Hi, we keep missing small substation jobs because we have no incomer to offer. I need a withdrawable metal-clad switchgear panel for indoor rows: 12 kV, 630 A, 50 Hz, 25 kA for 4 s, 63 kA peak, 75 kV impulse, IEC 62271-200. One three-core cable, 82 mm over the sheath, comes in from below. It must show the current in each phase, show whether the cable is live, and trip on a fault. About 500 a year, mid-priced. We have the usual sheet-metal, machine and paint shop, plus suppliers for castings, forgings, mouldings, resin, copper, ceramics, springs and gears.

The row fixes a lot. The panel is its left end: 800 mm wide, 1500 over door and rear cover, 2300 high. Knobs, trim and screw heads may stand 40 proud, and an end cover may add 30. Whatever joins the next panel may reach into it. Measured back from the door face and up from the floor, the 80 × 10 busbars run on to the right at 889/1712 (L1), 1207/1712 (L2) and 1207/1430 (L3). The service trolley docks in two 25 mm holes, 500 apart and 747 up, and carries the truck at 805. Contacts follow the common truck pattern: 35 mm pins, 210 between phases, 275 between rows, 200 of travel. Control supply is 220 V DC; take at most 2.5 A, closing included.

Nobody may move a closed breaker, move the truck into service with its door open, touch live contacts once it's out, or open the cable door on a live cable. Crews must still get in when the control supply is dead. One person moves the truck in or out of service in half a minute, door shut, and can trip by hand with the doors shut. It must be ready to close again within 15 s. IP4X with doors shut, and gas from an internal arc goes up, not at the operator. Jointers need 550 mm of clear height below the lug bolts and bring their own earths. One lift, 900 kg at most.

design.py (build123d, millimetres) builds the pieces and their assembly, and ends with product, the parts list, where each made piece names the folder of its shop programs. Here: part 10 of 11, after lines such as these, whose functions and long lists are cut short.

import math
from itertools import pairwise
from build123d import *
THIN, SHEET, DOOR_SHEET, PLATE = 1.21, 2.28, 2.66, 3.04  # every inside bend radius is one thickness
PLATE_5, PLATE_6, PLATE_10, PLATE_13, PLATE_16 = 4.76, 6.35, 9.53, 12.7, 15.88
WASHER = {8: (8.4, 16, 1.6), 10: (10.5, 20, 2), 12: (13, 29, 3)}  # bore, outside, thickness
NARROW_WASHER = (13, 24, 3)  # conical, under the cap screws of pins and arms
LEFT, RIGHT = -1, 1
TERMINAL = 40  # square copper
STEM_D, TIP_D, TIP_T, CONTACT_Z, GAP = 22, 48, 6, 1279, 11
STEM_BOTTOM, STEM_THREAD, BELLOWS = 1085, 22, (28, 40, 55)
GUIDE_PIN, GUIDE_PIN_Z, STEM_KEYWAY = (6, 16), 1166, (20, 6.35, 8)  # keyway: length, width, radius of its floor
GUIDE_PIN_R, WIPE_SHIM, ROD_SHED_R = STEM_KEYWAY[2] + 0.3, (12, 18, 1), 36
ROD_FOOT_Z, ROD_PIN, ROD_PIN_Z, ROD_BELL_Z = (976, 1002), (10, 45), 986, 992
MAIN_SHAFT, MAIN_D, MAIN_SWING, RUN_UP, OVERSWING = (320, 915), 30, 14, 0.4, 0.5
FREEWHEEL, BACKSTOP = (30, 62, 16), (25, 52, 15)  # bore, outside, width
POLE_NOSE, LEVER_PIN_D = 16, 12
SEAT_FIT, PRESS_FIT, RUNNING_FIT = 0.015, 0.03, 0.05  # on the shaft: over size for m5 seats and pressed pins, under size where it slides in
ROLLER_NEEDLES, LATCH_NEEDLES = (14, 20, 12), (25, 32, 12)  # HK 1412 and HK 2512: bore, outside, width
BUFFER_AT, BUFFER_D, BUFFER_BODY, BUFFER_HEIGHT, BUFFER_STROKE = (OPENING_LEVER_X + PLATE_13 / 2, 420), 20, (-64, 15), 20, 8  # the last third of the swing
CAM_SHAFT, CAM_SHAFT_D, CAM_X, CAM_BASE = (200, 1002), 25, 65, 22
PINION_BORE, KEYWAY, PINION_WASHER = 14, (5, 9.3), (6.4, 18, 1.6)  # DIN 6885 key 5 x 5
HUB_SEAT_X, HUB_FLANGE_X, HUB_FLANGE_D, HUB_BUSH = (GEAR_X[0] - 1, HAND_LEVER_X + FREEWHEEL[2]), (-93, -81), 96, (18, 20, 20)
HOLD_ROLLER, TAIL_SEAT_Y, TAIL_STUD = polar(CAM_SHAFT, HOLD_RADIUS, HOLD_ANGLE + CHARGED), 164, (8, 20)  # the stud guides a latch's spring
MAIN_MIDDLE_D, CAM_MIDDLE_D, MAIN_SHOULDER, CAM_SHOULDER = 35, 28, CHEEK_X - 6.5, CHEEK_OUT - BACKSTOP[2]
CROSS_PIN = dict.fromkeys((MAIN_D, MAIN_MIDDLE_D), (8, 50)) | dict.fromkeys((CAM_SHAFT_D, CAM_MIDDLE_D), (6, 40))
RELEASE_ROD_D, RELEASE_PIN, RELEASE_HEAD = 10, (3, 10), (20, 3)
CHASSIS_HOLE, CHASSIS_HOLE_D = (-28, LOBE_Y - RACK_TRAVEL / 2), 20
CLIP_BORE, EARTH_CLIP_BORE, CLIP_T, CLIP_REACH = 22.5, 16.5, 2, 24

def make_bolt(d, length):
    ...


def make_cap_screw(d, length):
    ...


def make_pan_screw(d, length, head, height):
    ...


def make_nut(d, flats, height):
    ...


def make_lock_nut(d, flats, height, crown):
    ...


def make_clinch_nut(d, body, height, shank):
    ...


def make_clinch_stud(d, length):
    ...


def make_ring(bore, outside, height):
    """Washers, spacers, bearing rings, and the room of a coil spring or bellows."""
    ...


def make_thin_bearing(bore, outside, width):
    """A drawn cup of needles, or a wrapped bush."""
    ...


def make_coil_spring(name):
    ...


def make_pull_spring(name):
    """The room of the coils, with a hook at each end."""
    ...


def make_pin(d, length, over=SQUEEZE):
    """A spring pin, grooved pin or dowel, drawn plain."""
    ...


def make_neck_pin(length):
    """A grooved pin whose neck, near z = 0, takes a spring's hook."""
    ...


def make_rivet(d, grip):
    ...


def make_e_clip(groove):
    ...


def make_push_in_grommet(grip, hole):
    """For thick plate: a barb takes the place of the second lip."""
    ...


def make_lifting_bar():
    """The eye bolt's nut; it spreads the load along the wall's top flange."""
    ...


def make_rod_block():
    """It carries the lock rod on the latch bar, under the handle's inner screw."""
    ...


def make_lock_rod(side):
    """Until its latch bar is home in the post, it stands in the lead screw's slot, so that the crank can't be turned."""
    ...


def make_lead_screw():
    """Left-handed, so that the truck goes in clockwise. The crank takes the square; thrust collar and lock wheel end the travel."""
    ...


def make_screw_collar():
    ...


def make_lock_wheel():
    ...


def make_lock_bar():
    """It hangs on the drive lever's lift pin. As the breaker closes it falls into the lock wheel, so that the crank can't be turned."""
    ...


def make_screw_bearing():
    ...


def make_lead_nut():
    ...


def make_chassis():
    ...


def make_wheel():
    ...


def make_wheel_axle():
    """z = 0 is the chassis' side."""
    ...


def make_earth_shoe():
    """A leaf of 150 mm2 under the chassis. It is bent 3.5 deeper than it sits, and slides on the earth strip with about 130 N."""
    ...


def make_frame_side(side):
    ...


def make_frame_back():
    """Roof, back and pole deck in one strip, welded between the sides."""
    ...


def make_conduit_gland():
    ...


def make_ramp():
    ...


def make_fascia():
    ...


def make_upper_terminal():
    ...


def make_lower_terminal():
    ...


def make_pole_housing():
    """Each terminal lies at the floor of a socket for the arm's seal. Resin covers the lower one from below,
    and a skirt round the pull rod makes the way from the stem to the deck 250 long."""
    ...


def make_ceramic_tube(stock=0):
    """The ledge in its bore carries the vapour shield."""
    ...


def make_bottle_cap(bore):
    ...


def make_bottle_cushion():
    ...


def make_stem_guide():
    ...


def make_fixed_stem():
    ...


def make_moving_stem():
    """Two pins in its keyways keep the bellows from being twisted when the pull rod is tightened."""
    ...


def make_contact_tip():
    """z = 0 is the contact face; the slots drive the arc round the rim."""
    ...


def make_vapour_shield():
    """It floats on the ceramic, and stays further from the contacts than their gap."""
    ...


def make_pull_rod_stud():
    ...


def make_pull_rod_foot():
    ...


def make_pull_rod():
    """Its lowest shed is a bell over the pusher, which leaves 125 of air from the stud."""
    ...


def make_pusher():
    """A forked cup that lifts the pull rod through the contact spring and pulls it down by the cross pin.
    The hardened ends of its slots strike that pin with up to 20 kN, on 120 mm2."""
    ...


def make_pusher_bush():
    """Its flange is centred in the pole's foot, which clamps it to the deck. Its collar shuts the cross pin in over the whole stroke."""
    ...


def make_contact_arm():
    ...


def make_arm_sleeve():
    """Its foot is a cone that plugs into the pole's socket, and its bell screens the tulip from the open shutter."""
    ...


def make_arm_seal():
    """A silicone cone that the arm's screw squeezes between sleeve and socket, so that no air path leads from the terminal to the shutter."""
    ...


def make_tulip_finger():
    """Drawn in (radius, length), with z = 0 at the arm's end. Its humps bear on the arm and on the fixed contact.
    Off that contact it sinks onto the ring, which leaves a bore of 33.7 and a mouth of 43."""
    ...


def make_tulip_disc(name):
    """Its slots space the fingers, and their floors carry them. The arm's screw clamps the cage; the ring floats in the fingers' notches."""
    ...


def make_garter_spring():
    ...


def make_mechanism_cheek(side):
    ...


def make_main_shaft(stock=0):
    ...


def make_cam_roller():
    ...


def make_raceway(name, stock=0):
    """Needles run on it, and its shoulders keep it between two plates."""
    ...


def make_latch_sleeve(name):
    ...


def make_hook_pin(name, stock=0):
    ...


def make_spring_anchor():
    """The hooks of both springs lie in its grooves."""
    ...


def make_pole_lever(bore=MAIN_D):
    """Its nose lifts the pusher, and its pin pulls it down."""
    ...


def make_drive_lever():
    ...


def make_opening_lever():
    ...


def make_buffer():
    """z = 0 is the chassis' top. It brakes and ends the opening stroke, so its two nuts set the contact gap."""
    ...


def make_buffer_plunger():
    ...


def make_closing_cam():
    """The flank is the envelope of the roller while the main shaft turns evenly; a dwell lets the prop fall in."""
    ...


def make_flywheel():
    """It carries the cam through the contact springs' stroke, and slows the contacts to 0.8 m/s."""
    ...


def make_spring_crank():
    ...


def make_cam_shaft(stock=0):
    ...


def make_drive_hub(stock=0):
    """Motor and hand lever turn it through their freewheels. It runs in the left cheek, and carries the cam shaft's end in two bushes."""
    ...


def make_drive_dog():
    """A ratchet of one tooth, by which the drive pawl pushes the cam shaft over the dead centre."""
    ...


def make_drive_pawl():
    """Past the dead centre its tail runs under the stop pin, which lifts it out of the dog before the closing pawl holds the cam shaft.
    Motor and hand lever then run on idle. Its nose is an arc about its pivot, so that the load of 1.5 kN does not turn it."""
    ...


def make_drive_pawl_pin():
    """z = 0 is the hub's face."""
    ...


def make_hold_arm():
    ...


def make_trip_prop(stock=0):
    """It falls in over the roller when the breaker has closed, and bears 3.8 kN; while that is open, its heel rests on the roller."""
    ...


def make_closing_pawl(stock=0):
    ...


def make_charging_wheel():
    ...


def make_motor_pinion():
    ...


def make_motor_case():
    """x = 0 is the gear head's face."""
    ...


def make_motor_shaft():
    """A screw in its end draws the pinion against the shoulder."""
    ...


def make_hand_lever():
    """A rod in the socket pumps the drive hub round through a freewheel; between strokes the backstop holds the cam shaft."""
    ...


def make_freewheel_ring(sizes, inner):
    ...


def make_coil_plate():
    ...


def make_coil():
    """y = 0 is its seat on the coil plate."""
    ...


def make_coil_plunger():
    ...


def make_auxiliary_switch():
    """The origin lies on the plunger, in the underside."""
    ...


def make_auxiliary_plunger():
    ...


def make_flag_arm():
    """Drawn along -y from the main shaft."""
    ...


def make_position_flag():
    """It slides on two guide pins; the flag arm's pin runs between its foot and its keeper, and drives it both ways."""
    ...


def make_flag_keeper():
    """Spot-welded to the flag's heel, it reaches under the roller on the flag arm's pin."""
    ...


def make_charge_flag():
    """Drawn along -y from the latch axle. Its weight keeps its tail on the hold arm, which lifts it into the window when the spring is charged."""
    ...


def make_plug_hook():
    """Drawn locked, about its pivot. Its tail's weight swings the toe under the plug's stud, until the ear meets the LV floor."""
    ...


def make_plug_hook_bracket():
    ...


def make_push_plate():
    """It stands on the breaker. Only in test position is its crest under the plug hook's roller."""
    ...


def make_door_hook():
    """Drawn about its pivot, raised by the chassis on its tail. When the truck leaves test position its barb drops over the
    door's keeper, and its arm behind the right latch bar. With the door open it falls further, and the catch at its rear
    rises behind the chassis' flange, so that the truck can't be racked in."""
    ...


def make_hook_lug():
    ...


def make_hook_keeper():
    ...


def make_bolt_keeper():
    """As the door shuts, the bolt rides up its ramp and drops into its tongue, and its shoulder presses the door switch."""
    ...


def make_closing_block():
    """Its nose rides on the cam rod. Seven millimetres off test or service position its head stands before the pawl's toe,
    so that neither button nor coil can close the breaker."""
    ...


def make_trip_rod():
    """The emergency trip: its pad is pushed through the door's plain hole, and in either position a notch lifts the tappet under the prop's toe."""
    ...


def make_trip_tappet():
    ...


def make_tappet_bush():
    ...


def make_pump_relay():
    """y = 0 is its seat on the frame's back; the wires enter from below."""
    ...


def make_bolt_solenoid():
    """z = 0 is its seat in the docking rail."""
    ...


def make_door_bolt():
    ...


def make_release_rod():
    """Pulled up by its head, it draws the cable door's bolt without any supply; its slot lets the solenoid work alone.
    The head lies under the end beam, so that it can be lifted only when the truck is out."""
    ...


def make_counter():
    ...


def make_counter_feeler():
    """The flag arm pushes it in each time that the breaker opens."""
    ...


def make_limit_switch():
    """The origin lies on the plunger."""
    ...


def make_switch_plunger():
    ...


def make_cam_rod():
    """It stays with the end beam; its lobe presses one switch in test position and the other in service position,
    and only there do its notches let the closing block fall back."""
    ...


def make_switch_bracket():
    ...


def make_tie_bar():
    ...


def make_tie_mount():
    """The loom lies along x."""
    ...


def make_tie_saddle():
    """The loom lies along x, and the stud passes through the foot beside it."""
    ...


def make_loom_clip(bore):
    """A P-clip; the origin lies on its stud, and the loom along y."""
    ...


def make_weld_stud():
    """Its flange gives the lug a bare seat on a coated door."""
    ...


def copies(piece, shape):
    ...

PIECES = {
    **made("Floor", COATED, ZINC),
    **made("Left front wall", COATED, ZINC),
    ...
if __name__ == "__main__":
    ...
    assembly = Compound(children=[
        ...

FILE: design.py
        *copies("Rod block", make_rod_block()),  # Rod block
        *copies("Left lock rod", make_lock_rod(LEFT)),  # Left lock rod
        *copies("Right lock rod", make_lock_rod(RIGHT)),  # Right lock rod
        *copies("Lead screw", make_lead_screw()),  # Lead screw
        *copies("Lead nut", make_lead_nut()),  # Lead nut
        *copies("Screw bearing", make_screw_bearing()),  # Screw bearing
        *copies("Screw collar", make_screw_collar()),  # Screw collar
        *copies("Lock wheel", make_lock_wheel()),  # Lock wheel
        *copies("Lock bar", make_lock_bar()),  # Lock bar
        *copies("Chassis", make_chassis()),  # Chassis
        *copies("Wheel", make_wheel()),  # Wheel
        *copies("Wheel axle", make_wheel_axle()),  # Wheel axle
        *copies("Earth shoe", make_earth_shoe()),  # Earth shoe
        *copies("Left frame side", make_frame_side(LEFT)),  # Left frame side
        *copies("Right frame side", make_frame_side(RIGHT)),  # Right frame side
        *copies("Frame back", make_frame_back()),  # Frame back
        *copies("Fascia", make_fascia()),  # Fascia
        *copies("Shutter ramp", make_ramp()),  # Shutter ramp
        *copies("Conduit gland", make_conduit_gland()),  # Conduit gland
        *copies("Pole housing", make_pole_housing()),  # Pole housing
        *copies("Upper terminal", make_upper_terminal()),  # Upper terminal
        *copies("Lower terminal", make_lower_terminal()),  # Lower terminal
        *copies("Ceramic tube", make_ceramic_tube()),  # Ceramic tube
        *copies("Upper cap", make_bottle_cap(STEM_D + 0.1)),  # Upper cap
        *copies("Lower cap", make_bottle_cap(BELLOWS[0] - 2)),  # Lower cap
        *copies("Fixed stem", make_fixed_stem()),  # Fixed stem
        *copies("Moving stem", make_moving_stem()),  # Moving stem
        *copies("Contact tip", make_contact_tip()),  # Contact tip
        *copies("Vapour shield", make_vapour_shield()),  # Vapour shield
        *copies("Bellows", make_ring(*BELLOWS)),  # Bellows
        *copies("Bottle cushion", make_bottle_cushion()),  # Bottle cushion
        *copies("Stem guide", make_stem_guide()),  # Stem guide
        *copies("Guide pin", make_pin(*GUIDE_PIN)),  # Guide pin
        *copies("Wipe shim", make_ring(*WIPE_SHIM)),  # Wipe shim
        *copies("Contact band", make_ring(STEM_D + 0.05, STEM_D + 4, TERMINAL - 15)),  # Contact band
        *copies("Pull rod", make_pull_rod()),  # Pull rod
        *copies("Pull rod stud", make_pull_rod_stud()),  # Pull rod stud
        *copies("Pull rod foot", make_pull_rod_foot()),  # Pull rod foot
        *copies("Pusher", make_pusher()),  # Pusher
        *copies("Contact spring", make_coil_spring("Contact spring")),  # Contact spring
        *copies("Pusher bush", make_pusher_bush()),  # Pusher bush
        *copies("Contact arm", make_contact_arm()),  # Contact arm
        *copies("Arm sleeve", make_arm_sleeve()),  # Arm sleeve
        *copies("Arm seal", make_arm_seal()),  # Arm seal
        *copies("Tulip finger", make_tulip_finger()),  # Tulip finger
        *copies("Tulip cage", make_tulip_disc("Tulip cage")),  # Tulip cage
        *copies("Tulip ring", make_tulip_disc("Tulip ring")),  # Tulip ring
        *copies("Garter spring", make_garter_spring()),  # Garter spring
        *copies("Left cheek", make_mechanism_cheek(LEFT)),  # Left cheek
        *copies("Right cheek", make_mechanism_cheek(RIGHT)),  # Right cheek
        *copies("Main shaft", make_main_shaft()),  # Main shaft
        *copies("Pole lever", make_pole_lever()),  # Pole lever
        *copies("Middle pole lever", make_pole_lever(MAIN_MIDDLE_D)),  # Middle pole lever
        *copies("Drive lever", make_drive_lever()),  # Drive lever
        *copies("Opening lever", make_opening_lever()),  # Opening lever
        *copies("Opening pin", make_hook_pin("Opening pin")),  # Opening pin
        *copies("Opening spring", make_pull_spring("Opening spring")),  # Opening spring
        *copies("Opening buffer", make_buffer()),  # Opening buffer
        *copies("Buffer plunger", make_buffer_plunger()),  # Buffer plunger
        *copies("Cam roller", make_cam_roller()),  # Cam roller
        *copies("Cam shaft", make_cam_shaft()),  # Cam shaft
        *copies("Closing cam", make_closing_cam()),  # Closing cam
        *copies("Flywheel", make_flywheel()),  # Flywheel
        *copies("Spring crank", make_spring_crank()),  # Spring crank
        *copies("Crank pin", make_hook_pin("Crank pin")),  # Crank pin
        *copies("Closing spring", make_pull_spring("Closing spring")),  # Closing spring
        *copies("Spring anchor", make_spring_anchor()),  # Spring anchor
        *copies("Drive hub", make_drive_hub()),  # Drive hub
        *copies("Drive dog", make_drive_dog()),  # Drive dog
        *copies("Drive pawl", make_drive_pawl()),  # Drive pawl
        *copies("Drive pawl pin", make_drive_pawl_pin()),  # Drive pawl pin
        *copies("Drive pawl spring", make_pull_spring("Drive pawl spring")),  # Drive pawl spring
        *copies("Hold arm", make_hold_arm()),  # Hold arm
        *copies("Closing pawl", make_closing_pawl()),  # Closing pawl
        *copies("Trip prop", make_trip_prop()),  # Trip prop
        *copies("Latch axle", make_raceway("Latch axle")),  # Latch axle
        *copies("Long sleeve", make_latch_sleeve("Long sleeve")),  # Long sleeve
        *copies("Short sleeve", make_latch_sleeve("Short sleeve")),  # Short sleeve
        *copies("Pawl spring", make_coil_spring("Pawl spring")),  # Pawl spring
        *copies("Prop spring", make_coil_spring("Prop spring")),  # Prop spring
        *copies("Charging wheel", make_charging_wheel()),  # Charging wheel
        *copies("Motor pinion", make_motor_pinion()),  # Motor pinion
        *copies("Hand lever", make_hand_lever()),  # Hand lever
        *copies("Coil plate", make_coil_plate()),  # Coil plate
        *copies("Flag arm", make_flag_arm()),  # Flag arm
        *copies("Position flag", make_position_flag()),  # Position flag
        *copies("Flag keeper", make_flag_keeper()),  # Flag keeper
        *copies("Charging motor", make_motor_case()),  # Charging motor
        *copies("Motor shaft", make_motor_shaft()),  # Motor shaft
        *copies("Release coil", make_coil()),  # Release coil
        *copies("Close button", make_coil_plunger()),  # Close button
        *copies("Trip button", make_coil_plunger()),  # Trip button
        *copies("Auxiliary switch", make_auxiliary_switch()),  # Auxiliary switch
        *copies("Auxiliary plunger", make_auxiliary_plunger()),  # Auxiliary plunger
        *copies("Cam rod", make_cam_rod()),  # Cam rod
        *copies("Closing block", make_closing_block()),  # Closing block
        *copies("Trip rod", make_trip_rod()),  # Trip rod
        *copies("Trip rod spring", make_coil_spring("Trip rod spring")),  # Trip rod spring
        *copies("Trip tappet", make_trip_tappet()),  # Trip tappet
        *copies("Tappet bush", make_tappet_bush()),  # Tappet bush
        *copies("Anti-pump relay", make_pump_relay()),  # Anti-pump relay
        *copies("Switch bracket", make_switch_bracket()),  # Switch bracket
        *copies("Limit switch", make_limit_switch()),  # Limit switch
        *copies("Switch plunger", make_switch_plunger()),  # Switch plunger
        *copies("Tie bar", make_tie_bar()),  # Tie bar
        *copies("Tie mount", make_tie_mount()),  # Tie mount
        *copies("Tie saddle", make_tie_saddle()),  # Tie saddle
        *copies("Loom clip", make_loom_clip(CLIP_BORE)),  # Loom clip
        *copies("Earth link clip", make_loom_clip(EARTH_CLIP_BORE)),  # Earth link clip
        *copies("Chassis grommet", make_push_in_grommet(PLATE_5, CHASSIS_HOLE_D)),  # Chassis grommet
        *copies("Weld stud M6", make_weld_stud()),  # Weld stud M6
        *copies("Charge flag", make_charge_flag()),  # Charge flag
        *copies("Flag spacer", make_latch_sleeve("Flag spacer")),  # Flag spacer
        *copies("Left sleeve", make_latch_sleeve("Left sleeve")),  # Left sleeve
        *copies("Lifting bar", make_lifting_bar()),  # Lifting bar
        *copies("Plug hook", make_plug_hook()),  # Plug hook
        *copies("Plug hook bracket", make_plug_hook_bracket()),  # Plug hook bracket
        *copies("Push plate", make_push_plate()),  # Push plate
        *copies("Door hook", make_door_hook()),  # Door hook
        *copies("Hook lug", make_hook_lug()),  # Hook lug
        *copies("Hook spring", make_coil_spring("Hook spring")),  # Hook spring
        *copies("Hook keeper", make_hook_keeper()),  # Hook keeper
        *copies("Bolt keeper", make_bolt_keeper()),  # Bolt keeper
        *copies("Bolt solenoid", make_bolt_solenoid()),  # Bolt solenoid
        *copies("Door bolt", make_door_bolt()),  # Door bolt
        *copies("Release rod", make_release_rod()),  # Release rod
        *copies("Release pin", make_pin(*RELEASE_PIN)),  # Release pin
        *copies("Counter", make_counter()),  # Counter
        *copies("Counter feeler", make_counter_feeler()),  # Counter feeler
        *copies("Bearing 6006 inner", make_ring(30, 38, 13)),  # Bearing 6006 inner
        *copies("Bearing 6006 outer", make_ring(38.1, 55, 13)),  # Bearing 6006 outer
        *copies("Backstop inner", make_freewheel_ring(BACKSTOP, inner=True)),  # Backstop inner
        *copies("Backstop outer", make_freewheel_ring(BACKSTOP, inner=False)),  # Backstop outer
        *copies("Freewheel inner", make_freewheel_ring(FREEWHEEL, inner=True)),  # Freewheel inner
        *copies("Freewheel outer", make_freewheel_ring(FREEWHEEL, inner=False)),  # Freewheel outer
        *copies("Hub bush", make_thin_bearing(*HUB_BUSH)),  # Hub bush
        *copies("Needle bearing 14", make_thin_bearing(*ROLLER_NEEDLES)),  # Needle bearing 14
        *copies("Needle bearing 25", make_thin_bearing(*LATCH_NEEDLES)),  # Needle bearing 25
        *copies("Cross pin 8", make_pin(*CROSS_PIN[MAIN_D])),  # Cross pin 8
        *copies("Cross pin 6", make_pin(*CROSS_PIN[CAM_SHAFT_D])),  # Cross pin 6
        *copies("Collar pin", make_pin(5, 30)),  # Collar pin
        *copies("Pull rod pin", make_pin(*ROD_PIN, SEAT_FIT)),  # Pull rod pin
        *copies("Pole pin", make_pin(LEVER_PIN_D, 35)),  # Pole pin
        *copies("Roller pin", make_raceway("Roller pin")),  # Roller pin
        *copies("Lift pin", make_pin(LEVER_PIN_D, 60)),  # Lift pin
        *copies("Stop pin", make_pin(LEVER_PIN_D, 80)),  # Stop pin
        *copies("Short neck pin", make_neck_pin(20)),  # Short neck pin
        *copies("Long neck pin", make_neck_pin(30)),  # Long neck pin
        *copies("Bolt M8x12", make_bolt(8, 12)),  # Bolt M8x12
        *copies("Bolt M8x16", make_bolt(8, 16)),  # Bolt M8x16
        *copies("Bolt M8x20", make_bolt(8, 20)),  # Bolt M8x20
        *copies("Bolt M8x25", make_bolt(8, 25)),  # Bolt M8x25
        *copies("Bolt M10x20", make_bolt(10, 20)),  # Bolt M10x20
        *copies("Bolt M10x25", make_bolt(10, 25)),  # Bolt M10x25
        *copies("Bolt M12x25", make_bolt(12, 25)),  # Bolt M12x25
        *copies("Bolt M12x30", make_bolt(12, 30)),  # Bolt M12x30
        *copies("Bolt M12x40", make_bolt(12, 40)),  # Bolt M12x40
        *copies("Nylon screw M4x10", make_pan_screw(4, 10, 8, 3.1)),  # Nylon screw M4x10
        *copies("Cap screw M5x12", make_cap_screw(5, 12)),  # Cap screw M5x12
        *copies("Cap screw M5x20", make_cap_screw(5, 20)),  # Cap screw M5x20
        *copies("Cap screw M5x40", make_cap_screw(5, 40)),  # Cap screw M5x40
        *copies("Cap screw M6x12", make_cap_screw(6, 12)),  # Cap screw M6x12
        *copies("Cap screw M6x16", make_cap_screw(6, 16)),  # Cap screw M6x16
        *copies("Cap screw M8x16", make_cap_screw(8, 16)),  # Cap screw M8x16
        *copies("Cap screw M12x60", make_cap_screw(12, 60)),  # Cap screw M12x60
        *copies("Cap screw M12x140", make_cap_screw(12, 140)),  # Cap screw M12x140
        *copies("Pan screw M5x10", make_pan_screw(5, 10, 9.5, 3.7)),  # Pan screw M5x10
        *copies("Window screw", make_pan_screw(2.9, 13, 5.5, 2.4)),  # Window screw
        *copies("Nut M6", make_nut(6, 10, 5.2)),  # Nut M6
        *copies("Nut M8", make_nut(8, 13, 6.8)),  # Nut M8
        *copies("Nut M10", make_nut(10, 16, 8.4)),  # Nut M10
        *copies("Nut M12", make_nut(12, 18, 10.8)),  # Nut M12
        *copies("Lock nut M8", make_lock_nut(8, 13, 6.8, 9.2)),  # Lock nut M8
        *copies("Lock nut M10", make_lock_nut(10, 16, 8.4, 11.4)),  # Lock nut M10
        *copies("Thin nut M20", make_nut(BUFFER_D, 30, 10)),  # Thin nut M20
        *copies("Ring nut M22", make_nut(22, 27, 5)),  # Ring nut M22
        *copies("Lock nut M32", make_nut(32, 41, 6)),  # Lock nut M32
        *copies("Clinch nut M4", make_clinch_nut(4, 7.9, 2, 0.9)),  # Clinch nut M4
        *copies("Clinch nut M5", make_clinch_nut(5, 8.7, 2, 0.9)),  # Clinch nut M5
        *copies("Clinch nut M8", make_clinch_nut(8, 12.7, 5.5, 1.4)),  # Clinch nut M8
        *copies("Clinch nut M10", make_clinch_nut(10, 17.4, 6.7, 2.2)),  # Clinch nut M10
        *copies("Clinch stud M6", make_clinch_stud(6, 16)),  # Clinch stud M6
        *copies("Clinch stud M8", make_clinch_stud(*TAIL_STUD)),  # Clinch stud M8
        *copies("Washer M8", make_ring(*WASHER[8])),  # Washer M8
        *copies("Pinion washer", make_ring(*PINION_WASHER)),  # Pinion washer
        *copies("Conical washer M12", make_ring(*WASHER[12])),  # Conical washer M12
        *copies("Narrow washer M12", make_ring(*NARROW_WASHER)),  # Narrow washer M12
        *copies("E-clip 8", make_e_clip(8)),  # E-clip 8
        *copies("E-clip 10", make_e_clip(10)),  # E-clip 10
        *copies("E-clip 12", make_e_clip(12)),  # E-clip 12
        *copies("Dock rivet", make_rivet(8, DOOR_SHEET + SHEET)),  # Dock rivet
        *copies("Strut rivet", make_rivet(4, PLATE + SHEET)),  # Strut rivet
        *copies("Plate rivet", make_rivet(4, DOOR_SHEET + THIN)),  # Plate rivet
    ])
    product = {
        "name": "Withdrawable metal-clad switchgear panel, 12 kV 630 A",
        "yearly": 500,
        "pieces": PIECES,
